We need a new dial module for our washing machines: the unit behind the console that carries the cycle knob, lights a lamp for the chosen cycle and chirps at each step. One module serves the whole range, so about 200,000 a year. The washer picks its own starting cycle at switch-on, and the knob must turn on endlessly either way from there. The panel has 20 cycle marks on a 66 mm circle, 15 degrees apart and centred on the front. Only the chosen one may light. Plan for ten years at two washes a day.

The console is already tooled. From the knob axis, it has four 20 mm wide snap hooks, 30.7 mm to front and rear, catching an edge 54.3 to 56.5 mm out to each side, 12 mm behind the panel. Two 8 mm bosses for ST3.9 screws, 11.5 mm long, sit 55.5 mm out; the right one is also 5 mm to the rear. You have 140 mm across, 115 mm front to rear and 30 mm behind the panel. The knob has a 6 mm D bore, 4.5 mm over the flat; the shaft should reach 12 to 18 mm forward of the panel's back, with 10 mm of flat. The harness comes from the left with a four-way latching plug, 2.5 mm pitch: 12 V DC, ground, two signals, 150 mA at most.

Knobs go on and come off at up to 50 N, and get knocked sideways at 30 N. Expect -10 to 60 °C, steam, and detergent spilt round the knob on a panel that slopes forward; it mustn't harm the electronics. Casing plastic is V-0, total mass under 120 g. It must open again for repair, and the lit face must reach our line unscratched. We mould and assemble in-house, with the usual toolmakers, pressing and turning shops, converters and electronics suppliers around us.

# The design

**What the panel and knob fix**

Heights below count from the back of the tray's floor. The console's hooks and bosses put the panel's back at 18.5 mm. The lamps are fixed on a 33 mm radius. That leaves the selector, the light path, the load path from the knob and the way water leaves.

The hard loads are 50 N in and out along the shaft, and 30 N sideways at its tip. The spill matters as much, because the knob sits in an opening right over the electronics.

**Reading the knob over four wires**

A 20-position rotary switch stays where it was left, so it would disagree with the washer's own starting cycle. An encoder only reports steps and direction, and it has no end stop. With 24 detents it moves 360/24 = 15 degrees a step, the same as the panel marks.

Two washes a day for ten years is 7,300 settings. Even at a full turn each, that is well inside the 30,000 turns I ask of the bought encoder.

Two signal wires cannot feed 20 lamps directly. A small controller on the board reads the encoder, scans the lamps as four groups of five, drives the sounder and talks to the washer. The controller, sounder, lamps and header aren't in the model yet. The chirp leaves through a 5 mm hole in the board and out of the harness opening.

**Twenty lamps that stay apart**

Lamps under one open diffuser would light their neighbours' marks. Separate light guides would cure that but add a moulding. Instead the cover carries 20 cells under its face, each 7 mm long radially, with walls of about 1.2 mm between them. They stop 0.3 mm above the bare board, which leaves room for its protective coat.

A frosted PET film closes the cells. A low-tack liner of the same outline protects it until the module is fitted.

**Push, pull and knock**

An encoder with a threaded bush and nut would put the knob loads straight into the cover. It would also need a nut tightened on every module and undone at every repair. I use a plain 9 mm sleeve, solder the encoder to the board and let the case support both.

- **Push.** On corner posts alone, the 1.6 mm board, taken as a strip 88 mm wide over 75 mm, bows 0.7 mm: 50 × 75³ / (48 × 20,000 × 30). Four ribs from wall to wall under it bring in the tray's floor. Floor and ribs add 2,300 × 121 to the board's 20,000 × 30 N mm², which brings the bow to about 0.5 mm over the same span, leaving out the harness opening.
- **Pull.** The encoder's corners meet the rim of a cup under the cover after 0.2 mm. The load then goes through the cover to its latches.
- **Knock.** Unsupported, the soldered joints would see 30 N × 26.5 mm = 0.8 N m. Six small ribs in the cover's bore meet the sleeve after 0.05 mm. That leaves about 0.5 N m (30 N × 16.3 mm) for the bore and the joints to share.
- **Torque.** A 2.8 mm pin in a 3 mm wide slot, aimed at the shaft, stops the board turning.

**A case that opens again**

Welding rules out repair, and four screws would mean 800,000 more to drive each year. The cover has four spring loops that snap under lugs on the tray, with 0.6 mm of engagement.

Each loop is 1 mm thick. Bending from the cover's underside, 6.2 mm above the catching edge, it would strain 1.5 × 1 × 0.6 / 6.2² = 2.3 %. A 1 mm deep groove behind its root lengthens it to 7.2 mm and brings that to 1.7 %. The tray's wall steps back 2.2 mm behind the loops, so they lie flush with the ends of the case. The rear loops are 10 mm wide against 20 mm in front, because they share the rear with the open mouth of the dish.

**Where a spill goes**

The cover's face is a shallow dish with no open hole. The film closes the cells, and a foam ring closes the gap round the sleeve, squeezed from 2 to 1.35 mm. The same foam pushes the cover up against its lugs and the board down on its ribs, so neither rattles.

Water runs to a notch at the front. The dish floor carries it over the tray's wall, and the film's tongue stands 1 mm beyond the front face as a drip edge.

A gasket round the whole seam would be about ten times as long as the foam ring, so at the same squeeze it would load the four light latches far harder. I leave the seam 0.3 mm open, lap it with a lip inside the tray and coat the soldered board.

**Console and harness**

Each hook catches a bar between two guide ribs that stand 21 mm apart, which takes the 20 mm hook. Two ears take the bosses in 9 mm wide pockets. The right ear is offset with its boss, so the module fits one way only.

The header is soldered under the board and faces left through an opening in the tray. Walls shield the plug: 8 mm deep in front and on the inner side, 3.2 mm at the rear. An eye beside it takes a cable tie.

**How the pieces are made**

At 200,000 a year both case halves are injection moulded in V-0 ABS. At 40 s a shot, one cavity each runs about 2,200 hours a year.

Walls are 2 to 2.2 mm and most ribs 1.2 mm. A further millimetre on both faces and the sides would add about 25 cm³, or nearly 30 g, and use up the mass allowance.

- **Tray:** a two-plate mould without slides. The parting steps from the undersides of the lugs up to the tops of the catch bars, so neither is an undercut.
- **Cover:** a slide at each end forms the latch windows.
- **Board:** FR4, with the surface parts reflowed before the encoder and header are soldered.
- **Diffuser and liner:** kiss-cut together from one laminate with a single steel-rule die.
- **Seal:** die-cut from closed-cell foam.
- **Bought:** the encoder with its shaft, the header and the other board components.

**Order of assembly**

1. Solder, program, test and coat the board.
2. Lay it on the tray's ribs over the two pins.
3. Slip the seal over the sleeve.
4. Press the cover down until four loops snap.
5. Stick the film into the dish with its liner on, using the tongue to set it straight.
6. Test every lamp and both directions of turning.

**Check against the brief**

- **Volume:** met for moulding, with one cavity for each case half: 2,200 of the year's 8,760 hours, on more than one shift. Assembly time is still to be worked out.
- **Cycles and endless turning:** met; 20 lamps, 24 detents, no stop.
- **Only one mark lit:** to be tested, because of the 0.3 mm gap under the cells and the thin white walls.
- **Chirp:** to be tested for loudness in the console.
- **Ten years:** the 30,000 turns asked of the encoder are four times the need; ageing of the foam, film and lamps is to be tested.
- **Space:** met; 125 of 140 mm over the ears, 101.8 of 115 mm from tongue to rear rib, 26.5 of 30 mm behind the panel.
- **Console and plug:** the hooks and bosses fit by the sizes above; the plug's room between its shields is to be tested.
- **Knob:** met; 6 mm shaft, 4.5 mm over the flat, 12 mm of flat for the 10 asked, reaching 14.8 mm past the panel's back, within 12 to 18.
- **Supply:** the budget is 1.2 W / 12 V = 100 mA; to be measured.
- **50 N push:** to be tested, once the bow is worked out with the harness opening and the ribs' full 93 to 96 mm from wall to wall.
- **50 N pull:** to be tested. The eight loop legs see under 3 MPa on average, but I estimate that the cover and shaft rise about 1.4 mm. That comes from hanging the encoder from a thin cover on four latches, and it stays open: the cover must be stiffened between hub and latches.
- **30 N knock:** to be tested. With no nut, the soldered joints still carry part of the moment; their share must be worked out before release, and the boss made taller if it is too much for them.
- **Temperature:** to be tested over the full range.
- **Spill and steam:** to be tested. The seam has no gasket, a slot stays open under the dish at the front, and the harness opening is only shielded. The coat is the last defence, but it doesn't guard the encoder's contacts, which water can reach between shaft and sleeve; the encoder must be a sealed one.
- **V-0:** not shown yet; the resin's rating must cover the loops, 0.9 mm at their thinnest.
- **Mass:** about 100 g by estimate; to be weighed.
- **Repair:** the loops pry outward and the board lifts out; repeated opening is to be tested. They let go at only 2 to 3 N each, so careless handling can open one; they need wider legs, which add force but no strain.
- **Unscratched face:** met by the liner.

design.py (build123d, millimetres) builds the pieces and their assembly, and ends with product, the parts list, where each made piece names the folder of its shop programs. Its other words: bodies: what moves as one, the first standing still; joins: how the copies of a body hold; joints: a tree, each at 0 in the pose drawn; holds_by: the pair that keeps a setting, or hand, or load; loose: taken away before the rest moves; flexible: thin and springy; order: each copy with the way it comes from, and how far; show: about six seconds of the product at work; stands: false if it is held, hung or bolted down; mounted: what a wall, door or bench holds; part_of: the larger machine; yearly: how many are made in a year; spec: the ratings, loads, sizes and flows of such a product.

FILE: design.py
"""Cycle selector module of a washing machine: an encoder and a ring of lamps in a two-part case."""
from math import asin, atan2, cos, degrees, hypot, radians, sin, tan

from build123d import *


# Case. Heights count from the back of the tray; the shaft stands at x = y = 0.
case_w, case_l, corner_r, cover_z, seam = 97, 100, 5, 16, 0.3
tray_h = cover_z - seam  # the seam closes only while the latches are pressed home
wall, cover_t, rib_t, play = 2, 2.2, 1.2, 0.2
draft, blade_draft, shut_off, root_r = 1, 0.5, 5, 0.5
recess_x, recess_w, recess_d, blend_r = 29.2, 26.2, 2.2, 2.2  # the wall steps back behind each latch
split_end, split_side, ramp_x, band_out = 9.8, 11.7, 42.5, 0.8  # the outside rib follows the tray's parting line
parting_line = [(-case_w / 2, split_side), (-ramp_x, split_end), (ramp_x, split_end), (case_w / 2, split_side)]
slot_z, slot_w = 12.8, 41  # the end wall is lowered under the dish
rear_slot_z, rear_slot_w = 13.1, 57
dimple_d, dimple_z, dimple_deep = 2, 4, 0.15

# Latches: middle and width of the loop, width of its legs, width of the lug, end of the case
front_latch = (recess_x, 20, 2.5, 11, -1)
rear_latch = (34.3, 10, 2.5, 4.4, 1)
loop_t, loop_low, loop_r, loop_root_r, window_h = 1, 6.8, 0.7, 1.5, 5.2
engage, lug_h, lug_land, lug_side = 0.6, 3, 0.8, 0.8
relief_w, relief_deep = 1.2, 1

# Guide ribs, catch bars and screw ears for the console; shields for the plug
guide_y, guide_t, guide_x, guide_low, guide_top, guide_r, guide_lean = (19.2, 42.2), 2, 53.5, 2.4, 18.3, 2.2, 21
bar_x, bar_t, bar_low = 56.5, 2.2, 6.5
ear_x, ear_w, ear_r, ear_low, ear_split, ear_step = 62.5, 12, 2, 5, 8, 0.3
ear_hole_x, ear_hole_d, ear_seat = 55.5, 5, 7  # the pockets take the console's 8 mm bosses, ST3.9 screws go in from the back
ears = [(-1, 0), (1, 5)]  # side and y: the right one is offset, so the module fits the console one way only
shield_x, shield_r, shield_heel_r, front_shield_h, rear_shield_h, rear_shield_x = 8.5, 4, 0.8, 8, 3.2, 52.3
port_w = 27.5  # opening for the harness
port_x, port_corner = 18, 2
tie_x, tie_y, tie_l, tie_w, tie_bar = -43.5, -12.5, 3.2, 2, 1.8  # eye for a 2.5 mm cable tie on the harness

# Board and its seats
board_w, board_t, board_z, board_r = 88, 1.6, 5.2, 3
board_top = board_z + board_t
post_d, rib_x, rib_y = 7, 12.5, 17
pin_d, pin_proud, pin_hole_d, pin_slot_l, pin_slot_w = 2.8, 2, 3.6, 4, 3
pins = [(rib_x, -20.5), (-rib_x, 21.5)]  # the header in its port lets the board go on one way only
slot_turn = degrees(atan2(*pins[1][::-1]))  # the cover centres the board by the encoder's sleeve; the slot keeps it from turning
header_at, header_ways, header_pitch, header_hole_d = (-24, 3), 4, 2.5, 0.95  # JST XA header, latching, side entry
sound_hole_at, sound_hole_d = (-21.5, -9), 5  # lets the chirp out through the harness port

# Cover
cover_top, edge_r = cover_z + cover_t, 0.9
inside_w, inside_l = case_w - 2 * (wall + play), case_l - 2 * (recess_d + wall + play)
dish_z, dish_r, dish_rim_r, dish_out_r = 15.4, 44.5, 46.8, 48
dish_back = dish_z - wall
mouth_w, mouth_top_w = 52, 54  # the dish is open to the rear
notch_w, notch_top_w, notch_r = 7.5, 11.5, 2  # drain
spout_y, spout_r = -26.3, 24  # the dish swells to the front face and carries the drain across the tray's wall
bowls = [(0, dish_out_r), (spout_y, spout_r)]
hub_d, hub_z, hub_slope, boss_d, boss_z, boss_hole_d = 32, 16.4, 1.5, 14, 17.6, 9.8
well_x, well_y, well_d = 37.5, 39, 6.5
lip_h = 4.2
cell_gap, post_gap, stop_gap = 0.3, 0.8, 0.2  # over the bare board and the encoder; the coat takes up to 0.15
bead_r, bead_tip_r, bead_land, bead_x, bead_y, crush = 0.6, 0.2, 1.2, 34, 30, 0.02  # centring ribs on the lip and in the boss
boss_beads, sleeve_play = 6, 0.05
lamps, lamp_step, lamp_r = 20, 15, 33  # spaced like the encoder's 24 detents
cell_l, cell_wall = 7, 1.5
lamp_angles = [270 + (k - (lamps - 1) / 2) * lamp_step for k in range(lamps)]

# Films: the diffuser and its blue liner are cut as one laminate
film_r, film_hole_r, film_gap, film_corner_r = 44, 21.5, 25.5, 1
film_t, tongue_w, tongue_out = 0.15, 5, 1  # the diffuser's thickness includes 0.05 of adhesive

# Foam seal round the sleeve, squeezed by a third
seal_d, seal_t, seal_room = 15, 2, 1.35

# 12 mm encoder; its shaft takes a standard 6 mm D-bore knob, 4.5 over the flat
shaft_d, shaft_flat, shaft_l, flat_l, tip_slot_w, tip_slot_h = 6, 4.5, 20, 12, 1, 1.5
sleeve_d, sleeve_l, bore_d = 9, 7, 6.1
encoder_w, encoder_l, encoder_h, tail_l, tail_t, contact_w, leg_w = 12.4, 13.2, 6.5, 3.5, 0.3, 0.8, 2
contact_y, contact_pitch, contact_hole_d, leg_x, leg_hole_d = -7.5, 2.5, 1, 5.6, 2.2
encoder_top = board_top + encoder_h
contacts = [(k * contact_pitch, contact_y) for k in (-1, 0, 1)]
legs = [(-leg_x, 0), (leg_x, 0)]

on_edge, on_base = (Align.CENTER, Align.MIN), (Align.CENTER, Align.CENTER, Align.MIN)


def lean(height, angle=draft):
    return height * tan(radians(angle))


def tray_outline(inset=0, width=case_w, length=case_l):
    with BuildSketch() as outline:
        RectangleRounded(width, length, corner_r)
        for turn in (0, 180):
            with Locations(Rot(0, 0, turn)), Locations((-recess_x, -length / 2), (recess_x, -length / 2)):
                Trapezoid(recess_w, recess_d, 45, align=on_edge, mode=Mode.SUBTRACT)
        fillet([v for v in outline.vertices() if abs(v.X) < ramp_x], blend_r)
        if inset:
            offset(amount=-inset)
    return outline.sketch


def blade(y, thick, z):
    """Stock for an upright plate across the case: thickest at height z, drafted both ways."""
    with BuildPart() as stock:
        for way in (1, -1):
            with BuildSketch(Plane.XY.offset(z)), Locations((0, y)):
                Rectangle(2 * ear_x, thick)
            extrude(amount=way * (tray_h + front_shield_h), taper=blade_draft)
    return stock.part


def guide_rib(y, low=guide_low, inner=(case_w - wall) / 2, outer=guide_x, foot_r=root_r):
    """A left-hand guide rib with its end of the catch bar; drawn on under the tray, it is a shield."""
    foot, beside = (lean(bar_low - low, guide_lean) - outer, low), -case_w / 2 - play
    with BuildPart() as rib:
        with BuildSketch(Plane.XZ.offset(-y)) as profile:
            Polygon(foot, (lean(low) - inner, low), (lean(tray_h) - inner, tray_h), (beside, tray_h), (beside, guide_top),
                    (lean(guide_top - split_side) - guide_x, guide_top), (-guide_x, split_side), (-bar_x, split_side),
                    (lean(split_side - bar_low) - bar_x, bar_low), (-outer, bar_low), align=None)
            fillet(profile.vertices().group_by(Axis.Y)[-1], guide_r)
            fillet(profile.vertices().sort_by_distance(foot)[0], foot_r)
        extrude(amount=guide_t, both=True)
        add(blade(y, guide_t, split_side), mode=Mode.INTERSECT)
    return rib.part


def outside_rib():
    with BuildPart() as band:
        with BuildSketch(Plane.XZ):
            Polygon(*[(x, z - rib_t) for x, z in parting_line], *parting_line[::-1], align=None)
            with GridLocations(2 * recess_x, 0, 2, 1):
                Rectangle(front_latch[1] + 1, 2 * tray_h, mode=Mode.SUBTRACT)
        extrude(amount=case_l, both=True)
        extrude(tray_outline(0, case_w - 2 * play, case_l + 2 * band_out), tray_h, mode=Mode.INTERSECT)
    return band.part


def tray_room():
    with BuildPart() as room:
        with BuildSketch(Plane.XY.offset(tray_h)):
            add(tray_outline(wall + 1))
            offset(amount=1)
        extrude(amount=wall - tray_h, taper=draft)
        fillet(room.edges().group_by(Axis.Z)[0], root_r)
    return room.part


def harness_port():
    with BuildPart() as port:
        with BuildSketch() as opening:
            with Locations((-port_x, 0)):
                Rectangle(case_w / 2, port_w, align=(Align.MAX, Align.CENTER))
            chamfer(opening.vertices().group_by(Axis.X)[-1], port_corner)
            with Locations((tie_x + tie_l / 2 + tie_bar, tie_y + tie_w / 2 + tie_bar)):
                Rectangle(case_w, port_w, align=Align.MAX, mode=Mode.SUBTRACT)
        extrude(amount=ear_low, taper=shut_off)
    return port.part


def ear_places(x):
    return [(side * x, y) for side, y in ears]


def floor_rib(length):
    with BuildPart() as rib:
        with BuildSketch(Plane.XZ) as section:
            with Locations((0, wall)):
                Trapezoid(rib_t, board_z - wall, 90 - draft, align=on_edge)
                Rectangle(2 * (rib_t + root_r), wall / 2, align=(Align.CENTER, Align.MAX))
            fillet(section.vertices().sort_by_distance((0, wall))[:2], root_r)
        extrude(amount=length / 2, both=True)
    return rib.part


def make_tray():
    near, far = guide_y
    with BuildPart() as tray:
        # Body, widest at the parting line
        for z, inset in ((0, lean(split_end)), (split_end, 0), (split_side, 0), (tray_h, lean(tray_h - split_side))):
            with BuildSketch(Plane.XY.offset(z)):
                add(tray_outline(inset))
        loft(ruled=True)
        add(outside_rib())
        # Guide ribs in pairs, each pair joined by a catch bar
        add([guide_rib(y).rotate(Axis.Z, 180) for y in (-far, -near, near, far)] + [guide_rib(-far), guide_rib(far)])
        with BuildSketch(Plane.XY.offset(split_side)), GridLocations(2 * bar_x - bar_t, near + far, 2, 2):
            Rectangle(bar_t, far - near)
        extrude(amount=bar_low - split_side, taper=draft)
        # Shields round the plug
        add([guide_rib(-near, -front_shield_h, shield_x, guide_x, shield_r), guide_rib(near, -rear_shield_h, shield_x, rear_shield_x, shield_r)])
        with BuildSketch(), Locations((-shield_x, 0)):
            Rectangle(guide_t, 2 * near, align=(Align.MAX, Align.CENTER))
        extrude(amount=-front_shield_h, taper=draft)
        fillet(tray.faces().sort_by(Axis.Z)[0].edges().sort_by(Axis.X)[-1], shield_heel_r)
        # Screw ears
        for step, to in ((0, ear_low), (ear_step, split_side)):
            with BuildSketch(Plane.XY.offset(ear_split)), Locations(ear_places(ear_x - ear_w)):
                RectangleRounded(2 * (ear_w - step), ear_w - 2 * step, ear_r - step)
            extrude(amount=to - ear_split, taper=draft)
        pocket_in, pocket_out = case_w / 2 + play, ear_x - ear_step - rib_t
        with BuildSketch(Plane.XY.offset(split_side)), Locations(ear_places((pocket_in + pocket_out) / 2)):
            RectangleRounded(pocket_out - pocket_in, ear_w - 2 * (ear_step + rib_t), root_r)
        extrude(amount=ear_seat - split_side, taper=draft, mode=Mode.SUBTRACT)
        with Locations(ear_places(ear_hole_x)):
            Hole(ear_hole_d / 2)
        # Ramped lugs for the latches
        lug_root = case_l / 2 - recess_d - lean(tray_h)
        lug_tip = case_l / 2 - loop_t + lean(cover_z - split_end, blade_draft) + engage
        for x, *_, lug_w, end in (front_latch, rear_latch):
            for side in (-1, 1):
                for y, w, h in ((lug_root, lug_w, lug_h), (lug_tip, lug_w - 2 * lug_side, lug_land)):
                    with BuildSketch(Plane.XZ.offset(-end * y)), Locations((side * x, split_end)):
                        Rectangle(w, h, align=on_edge)
                loft()
        # Room inside, harness port with its tie eye, lowered end walls and dimple
        add([tray_room(), harness_port()], mode=Mode.SUBTRACT)
        with Locations((tie_x, tie_y)):
            Box(tie_l, tie_w, wall, align=on_base, mode=Mode.SUBTRACT)
        for z, w, end in ((slot_z, slot_w, -1), (rear_slot_z, rear_slot_w, 1)):
            with BuildSketch(Plane.XY.offset(tray_h)), Locations((0, end * case_l / 2)):
                Rectangle(w, 3 * (recess_d + wall))
            extrude(amount=z - tray_h, taper=draft, mode=Mode.SUBTRACT)
        with BuildSketch(Plane.XZ.offset(case_l / 2 - lean(split_end - dimple_z) - dimple_deep)), Locations((0, dimple_z)):
            Circle(dimple_d / 2)
        extrude(amount=wall, mode=Mode.SUBTRACT)
        # Seats for the board: corner posts, and ribs that carry a push on the knob to the walls
        with BuildSketch(Plane.XY.offset(wall)), GridLocations(2 * well_x, 2 * well_y, 2, 2):
            Circle(post_d / 2)
            Circle(post_d / 2 - rib_t, mode=Mode.SUBTRACT)
        extrude(amount=board_z - wall, taper=draft)
        fillet(tray.edges(Select.LAST).group_by(Axis.Z)[0], root_r)
        with GridLocations(2 * rib_x, 0, 2, 1):
            add(floor_rib(case_l - wall))
        with GridLocations(0, 2 * rib_y, 1, 2):
            add(floor_rib(case_w - wall), rotation=(0, 0, 90))
        # Two pins guide the board, which the cover shuts in
        with BuildSketch(Plane.XY.offset(wall)), Locations(pins):
            Circle(pin_d / 2)
        extrude(amount=board_top + pin_proud - wall)
        chamfer(tray.edges(Select.LAST).group_by(Axis.Z)[-1], root_r)
    return tray.part


def latch_loops(x, width, leg, _, end):
    """The two window latches at one end of the cover."""
    y, inner, outer, slant = end * case_l / 2, x - width / 2, x + width / 2, lean(cover_z - loop_low)
    with BuildPart() as loops:
        with BuildSketch(Plane.XZ.offset(-y)) as profile:
            with Locations((x, cover_z)):
                Rectangle(width + 2 * (loop_root_r + play), cover_t / 2, align=on_edge)
            Polygon((inner + slant, loop_low), (outer - slant, loop_low), (outer, cover_z), (inner, cover_z), align=None)
            fillet([profile.vertices().sort_by_distance((edge, cover_z))[0] for edge in (inner, outer)], loop_root_r)
            fillet(profile.vertices().group_by(Axis.Y)[0], loop_r)
            with Locations((x, split_end)):
                RectangleRounded(width - 2 * leg, window_h, loop_r, align=on_edge, mode=Mode.SUBTRACT)
            mirror(about=Plane.YZ)
        extrude(amount=loop_t, dir=(0, -end, 0))
        add(blade(y, 2 * loop_t, cover_z), mode=Mode.INTERSECT)
    return loops.part


def latch_reliefs():
    """A groove behind each loop lets it bend from higher up."""
    with BuildPart() as grooves:
        for x, width, *_, end in (front_latch, rear_latch):
            with Locations((0, end * (case_l / 2 - loop_t - relief_w / 2), cover_z)), GridLocations(2 * x, 0, 2, 1):
                Box(width, relief_w, relief_deep, align=on_base)
        fillet(grooves.edges().group_by(Axis.Z)[-1], root_r)
    return grooves.part


def bead(low, top):
    """An upright centring rib with a lead-in at its lower end."""
    with BuildPart() as rib:
        with BuildSketch(Plane.XZ):
            Polygon((0, low), (bead_tip_r, low), (bead_r, top - bead_land), (bead_r, top), (0, top), align=None)
        revolve()
    return rib.part


def channel(end, low, w, high, top_w, shoulders=False):
    """A round-cornered trough from the middle of the cover to one end."""
    with BuildPart() as trough:
        with BuildSketch(Plane.XZ) as section:
            Polygon((-w / 2, low), (w / 2, low), (top_w / 2, high), (-top_w / 2, high), align=None)
            if shoulders:
                with Locations((0, high)):
                    Rectangle(top_w + 2 * wall, wall, align=on_edge)
                fillet(section.vertices().sort_by_distance((0, high))[:4].group_by(Axis.Y)[-1], edge_r)
            fillet(section.vertices().group_by(Axis.Y)[0], notch_r)
        extrude(amount=-end * case_l / 2)
    return trough.part


def dish_back_wall():
    with BuildPart() as bowl:
        for y, r in bowls:
            with BuildSketch(Plane.XZ) as section, Locations((0, dish_back)):
                Rectangle(r, cover_z - dish_back, align=Align.MIN)
                fillet(section.vertices().sort_by_distance((r, dish_back))[0], wall)
            add(Pos(0, y) * revolve(mode=Mode.PRIVATE))
        Box(inside_w - rib_t, case_l, cover_top, align=on_base, mode=Mode.INTERSECT)
        add(channel(1, dish_back, mouth_w + wall, cover_z, mouth_top_w + 2 * rib_t))
    return bowl.part


def dish_room():
    with BuildPart() as room:
        for y, r in bowls:
            with Locations((0, y, dish_z)):
                Cone(r - (dish_out_r - dish_r), r - (dish_out_r - dish_rim_r), cover_top - dish_z, align=on_base)
        for end, w, top_w in ((1, mouth_w, mouth_top_w), (-1, notch_w, notch_top_w)):
            add(channel(end, dish_z, w, cover_top, top_w, shoulders=True))
    return room.part


def make_cover():
    with BuildPart() as cover:
        with BuildSketch(Plane.XY.offset(cover_z)):
            RectangleRounded(case_w, case_l, corner_r)
        extrude(amount=cover_t)
        fillet(cover.edges().group_by(Axis.Z)[-1], edge_r)
        add([latch_loops(*front_latch), latch_loops(*rear_latch)])
        add(latch_reliefs(), mode=Mode.SUBTRACT)
        # A lip laps the seam and the rear slot; its crush ribs centre the cover in the tray
        with BuildSketch(Plane.XY.offset(cover_z)):
            RectangleRounded(inside_w, inside_l, corner_r - wall)
            RectangleRounded(inside_w - 2 * rib_t, inside_l - 2 * rib_t, corner_r - wall - rib_t, mode=Mode.SUBTRACT)
            Rectangle(slot_w + 2 * wall, case_l, align=(Align.CENTER, Align.MAX), mode=Mode.SUBTRACT)
        extrude(amount=-lip_h, taper=blade_draft)
        sunk = 2 * (bead_r - play - crush)
        for across, along in ((inside_w - sunk, 2 * bead_y), (2 * bead_x, inside_l - sunk)):
            with GridLocations(across, along, 2, 2):
                add(bead(dish_back, cover_z))
        # Dish, hub and boss
        add(dish_back_wall())
        add(dish_room(), mode=Mode.SUBTRACT)
        for z, r, mode in ((dish_z, hub_d / 2, Mode.ADD), (dish_back, (hub_d - hub_slope) / 2, Mode.SUBTRACT)):
            with Locations((0, 0, z)):
                Cone(r, r - hub_slope, hub_z - dish_z, align=on_base, mode=mode)
        with BuildSketch(Plane.XY.offset(hub_z)):
            Circle(boss_d / 2)
        extrude(amount=boss_z - hub_z)
        # A cup for the seal; its rim stops the encoder when the knob is pulled
        for r, top, mode in ((seal_d / 2 + play + rib_t, dish_z, Mode.ADD), (seal_d / 2 + play, encoder_top + seal_room, Mode.SUBTRACT)):
            with Locations((0, 0, encoder_top + stop_gap)):
                Cylinder(r, top - encoder_top - stop_gap, align=on_base, mode=mode)
        # The bore has a lead-in, and ribs that centre the sleeve and bear a side push
        Hole(boss_hole_d / 2)
        chamfer(cover.edges(Select.LAST).filter_by(GeomType.CIRCLE).sort_by(Axis.Z)[0], seam)
        with PolarLocations(sleeve_d / 2 + sleeve_play + bead_r, boss_beads):
            add(bead(dish_z, boss_z))
        # Hollow corner posts, stops for the board's corners in a drop
        post_end = board_top + post_gap
        for d, top, low, mode in ((well_d + 2 * rib_t, cover_z, post_end, Mode.ADD), (well_d, cover_top, post_end + rib_t, Mode.SUBTRACT)):
            with BuildSketch(Plane.XY.offset(top)), GridLocations(2 * well_x, 2 * well_y, 2, 2):
                Circle(d / 2)
            extrude(amount=low - top, taper=draft, mode=mode)
        # Light cells; their ring shuts the board in
        low_end = board_top + cell_gap
        half_gap = 180 - lamps * lamp_step / 2 - degrees(rib_t / lamp_r)
        with BuildSketch(Plane.XY.offset(dish_back)) as arc:
            Circle(lamp_r + cell_l / 2 + cell_wall)
            Circle(lamp_r - cell_l / 2 - rib_t, mode=Mode.SUBTRACT)
            Polygon((0, 0), (lean(case_l, half_gap), case_l), (-lean(case_l, half_gap), case_l), align=None, mode=Mode.SUBTRACT)
            fillet([v for v in arc.vertices() if v.Y > 1], rib_t)
        extrude(amount=low_end - dish_back, taper=draft)
        fillet(cover.edges(Select.LAST).group_by(Axis.Z)[-1], root_r)
        with BuildSketch(Plane.XY.offset(dish_z)) as cells:
            with PolarLocations(lamp_r, lamps, lamp_angles[0], lamps * lamp_step):
                Trapezoid(2 * lean(lamp_r + cell_l / 2, lamp_step / 2) - rib_t, cell_l, 90 - lamp_step / 2, rotation=90)
            fillet(cells.vertices(), root_r)
        extrude(amount=low_end - dish_z, taper=-blade_draft, mode=Mode.SUBTRACT)
    return cover.part


def make_film():
    with BuildPart() as film:
        with BuildSketch() as outline:
            Circle(film_r)
            # The tongue sets the film straight in the drain, and its end is the drip edge
            RectangleRounded(tongue_w, case_l / 2 + tongue_out, film_corner_r, align=(Align.CENTER, Align.MAX))
            Circle(film_hole_r, mode=Mode.SUBTRACT)
            Rectangle(film_gap, case_l, align=on_edge, mode=Mode.SUBTRACT)
            fillet([v for v in outline.vertices() if v.Y > film_hole_r / 2 or -film_r < v.Y < -film_hole_r], film_corner_r)
        extrude(amount=film_t)
    return film.part


def make_seal():
    with BuildPart() as seal:
        Cylinder(seal_d / 2, seal_t, align=on_base)
        Hole(sleeve_d / 2)
    return seal.part


def make_board():
    # The bare board; its soldered parts, all but the encoder, are left out here
    with BuildPart() as board:
        with BuildSketch():
            RectangleRounded(board_w, board_w, board_r)
            for d, places in ((contact_hole_d, contacts), (leg_hole_d, legs), (pin_hole_d, pins[:1]), (sound_hole_d, [sound_hole_at])):
                with Locations(places):
                    Circle(d / 2, mode=Mode.SUBTRACT)
            with Locations(pins[1]):
                SlotOverall(pin_slot_l, pin_slot_w, rotation=slot_turn, mode=Mode.SUBTRACT)
            with Locations(header_at), GridLocations(0, header_pitch, 1, header_ways):
                Circle(header_hole_d / 2, mode=Mode.SUBTRACT)
        extrude(amount=board_t)
    return board.part


def make_encoder():
    with BuildPart() as encoder:
        Box(encoder_w, encoder_l, encoder_h, align=on_base)
        with BuildSketch(Plane.XY.offset(encoder_h)):
            Circle(sleeve_d / 2)
            Circle(bore_d / 2, mode=Mode.SUBTRACT)
        extrude(amount=sleeve_l)
        # Three cranked contact pins and two frame legs
        with BuildSketch(Plane.XY.offset(1)), Locations([(x, y - tail_t / 2) for x, y in contacts]):
            Rectangle(contact_w, -contact_y, align=on_edge)
        extrude(amount=tail_t)
        with BuildSketch(Plane.XY.offset(-tail_l)):
            with Locations(contacts):
                Rectangle(contact_w, tail_t)
            with Locations(legs):
                Rectangle(tail_t, leg_w)
        extrude(amount=tail_l + 1)
    return encoder.part


def make_encoder_shaft():
    with BuildPart() as shaft:
        Cylinder(shaft_d / 2, shaft_l, align=on_base)
        chamfer(shaft.edges().sort_by(Axis.Z)[-1], 0.2)
        with BuildSketch(Plane.XY.offset(shaft_l)), Locations((0, shaft_d / 2 - shaft_flat)):
            Rectangle(shaft_d, shaft_d, align=(Align.CENTER, Align.MAX))
        extrude(amount=-flat_l, mode=Mode.SUBTRACT)
        with BuildSketch(Plane.XY.offset(shaft_l)):
            Rectangle(tip_slot_w, shaft_d)
        extrude(amount=-tip_slot_h, mode=Mode.SUBTRACT)
    return shaft.part


foot_x = case_w / 2 - lean(split_end)
heel = (front_shield_h - shield_heel_r, foot_x + shield_x + lean(front_shield_h) + shield_heel_r)
roll = atan2(*heel) + asin(shield_heel_r / hypot(*heel))
up = [sin(roll), 0, cos(roll)]


def level(z):
    return Pos(0, 0, foot_x * sin(roll)) * Rot(0, degrees(roll), 0) * Pos(0, 0, z)

if __name__ == "__main__":
    assembly = Compound(children=[
        level(0) * make_tray(),  # Tray-1
        level(0) * make_cover(),  # Cover-1
        level(board_z) * make_board(),  # Board-1
        level(board_top) * make_encoder(),  # Encoder-1
        level(encoder_top) * make_encoder_shaft(),  # Encoder shaft-1
        level(encoder_top) * make_seal(),  # Seal-1
        level(dish_z) * make_film(),  # Diffuser-1
        level(dish_z + film_t) * make_film(),  # Liner-1
    ])

encoder_name = "rotary encoder 12 mm, 24 detents, 5 V 0.5 mA, 9 mm sleeve, 6 x 20 flatted shaft"
shaft_tip = list(level(encoder_top + shaft_l).position)
product = {
    "name": "Washing machine cycle selector module",
    "yearly": 200000,
    "pieces": {
        "Tray": {"folder": "tray", "material": "ABS V0", "finish": "#e4e8f2 plastic"},
        "Cover": {"folder": "cover", "material": "ABS V0", "finish": "#e4e8f2 plastic"},
        "Board": {"folder": "board", "material": "FR4", "finish": "green plastic"},
        "Diffuser": {"folder": "film", "material": "PET", "finish": "frosted clear", "flexible": True},
        "Liner": {"folder": "film", "material": "PET", "finish": "#6aaed2 plastic", "flexible": True},
        # The seal also presses the board onto its ribs and the cover's loops up against their lugs
        "Seal": {"folder": "seal", "material": "foam", "finish": "black foam"},
        "Encoder": {"bought": encoder_name, "material": "PBT-GF30", "finish": "#555a60 plastic", "grams": 2},
        "Encoder shaft": {"bought": encoder_name, "material": "acetal (POM)", "finish": "#949aa0 plastic", "grams": 0.7},
    },
    "bodies": {"case": ["Tray-1"], "shaft": ["Encoder shaft-1"], "liner": ["Liner-1"]},
    "joins": [
        ["Encoder-1", "Board-1", "solder"],
        ["Cover-1", "Tray-1", "snap"],
        ["Diffuser-1", "Cover-1", "glue"],  # by its own adhesive back
    ],
    "joints": [
        # The encoder's own detents keep the setting
        {"name": "select", "type": "hinge", "on": "case", "moves": "shaft", "at": list(level(boss_z).position), "axis": up,
         "holds_by": ["Encoder shaft-1", "Encoder-1"]},
        {"name": "peel", "type": "slide", "on": "case", "moves": "liner", "at": list(level(dish_z).position), "axis": up,
         "range": [0, 60], "loose": True},
    ],
    "order": [
        {"put": ["Tray-1"]},
        # With the encoder soldered in, the board is programmed, tested and then coated
        {"group": "board", "steps": [{"put": ["Board-1"]}, {"put": ["Encoder-1", "Encoder shaft-1"], "from": up, "travel": 10}]},
        {"put": ["@board"], "from": up, "travel": 30},
        {"put": ["Seal-1"], "from": up, "travel": 25},
        {"put": ["Cover-1"], "from": up, "travel": 35},
        # The films come laminated, and go from their carrier into the dish as one
        {"group": "films", "steps": [{"put": ["Diffuser-1"]}, {"put": ["Liner-1"], "from": up, "travel": 5}]},
        {"put": ["@films"], "from": up, "travel": 25},
    ],
    "show": [
        {"move": {"peel": 60}, "seconds": 1.2},
        {"light": True, "seconds": 0.8},
        {"move": {"select": -360}, "seconds": 2.5},
        {"move": {"select": -180}, "seconds": 1.5},
    ],
    "stands": False,
    "mounted": ["Tray-1"],  # by its catch bars and ears, in the console
    "part_of": "washing machine",
    "spec": {
        "volts": 12,
        "watts": 1.2,
        "celsius": [-10, 60],
        # The knob is pushed on, pulled off, and knocked from the side
        "loads": [{"on": "Encoder shaft-1", "newtons": newtons, "way": way, "at": shaft_tip}
                  for newtons, way in ((50, [-v for v in up]), (50, up), (30, [0, 1, 0]))],
    },
}
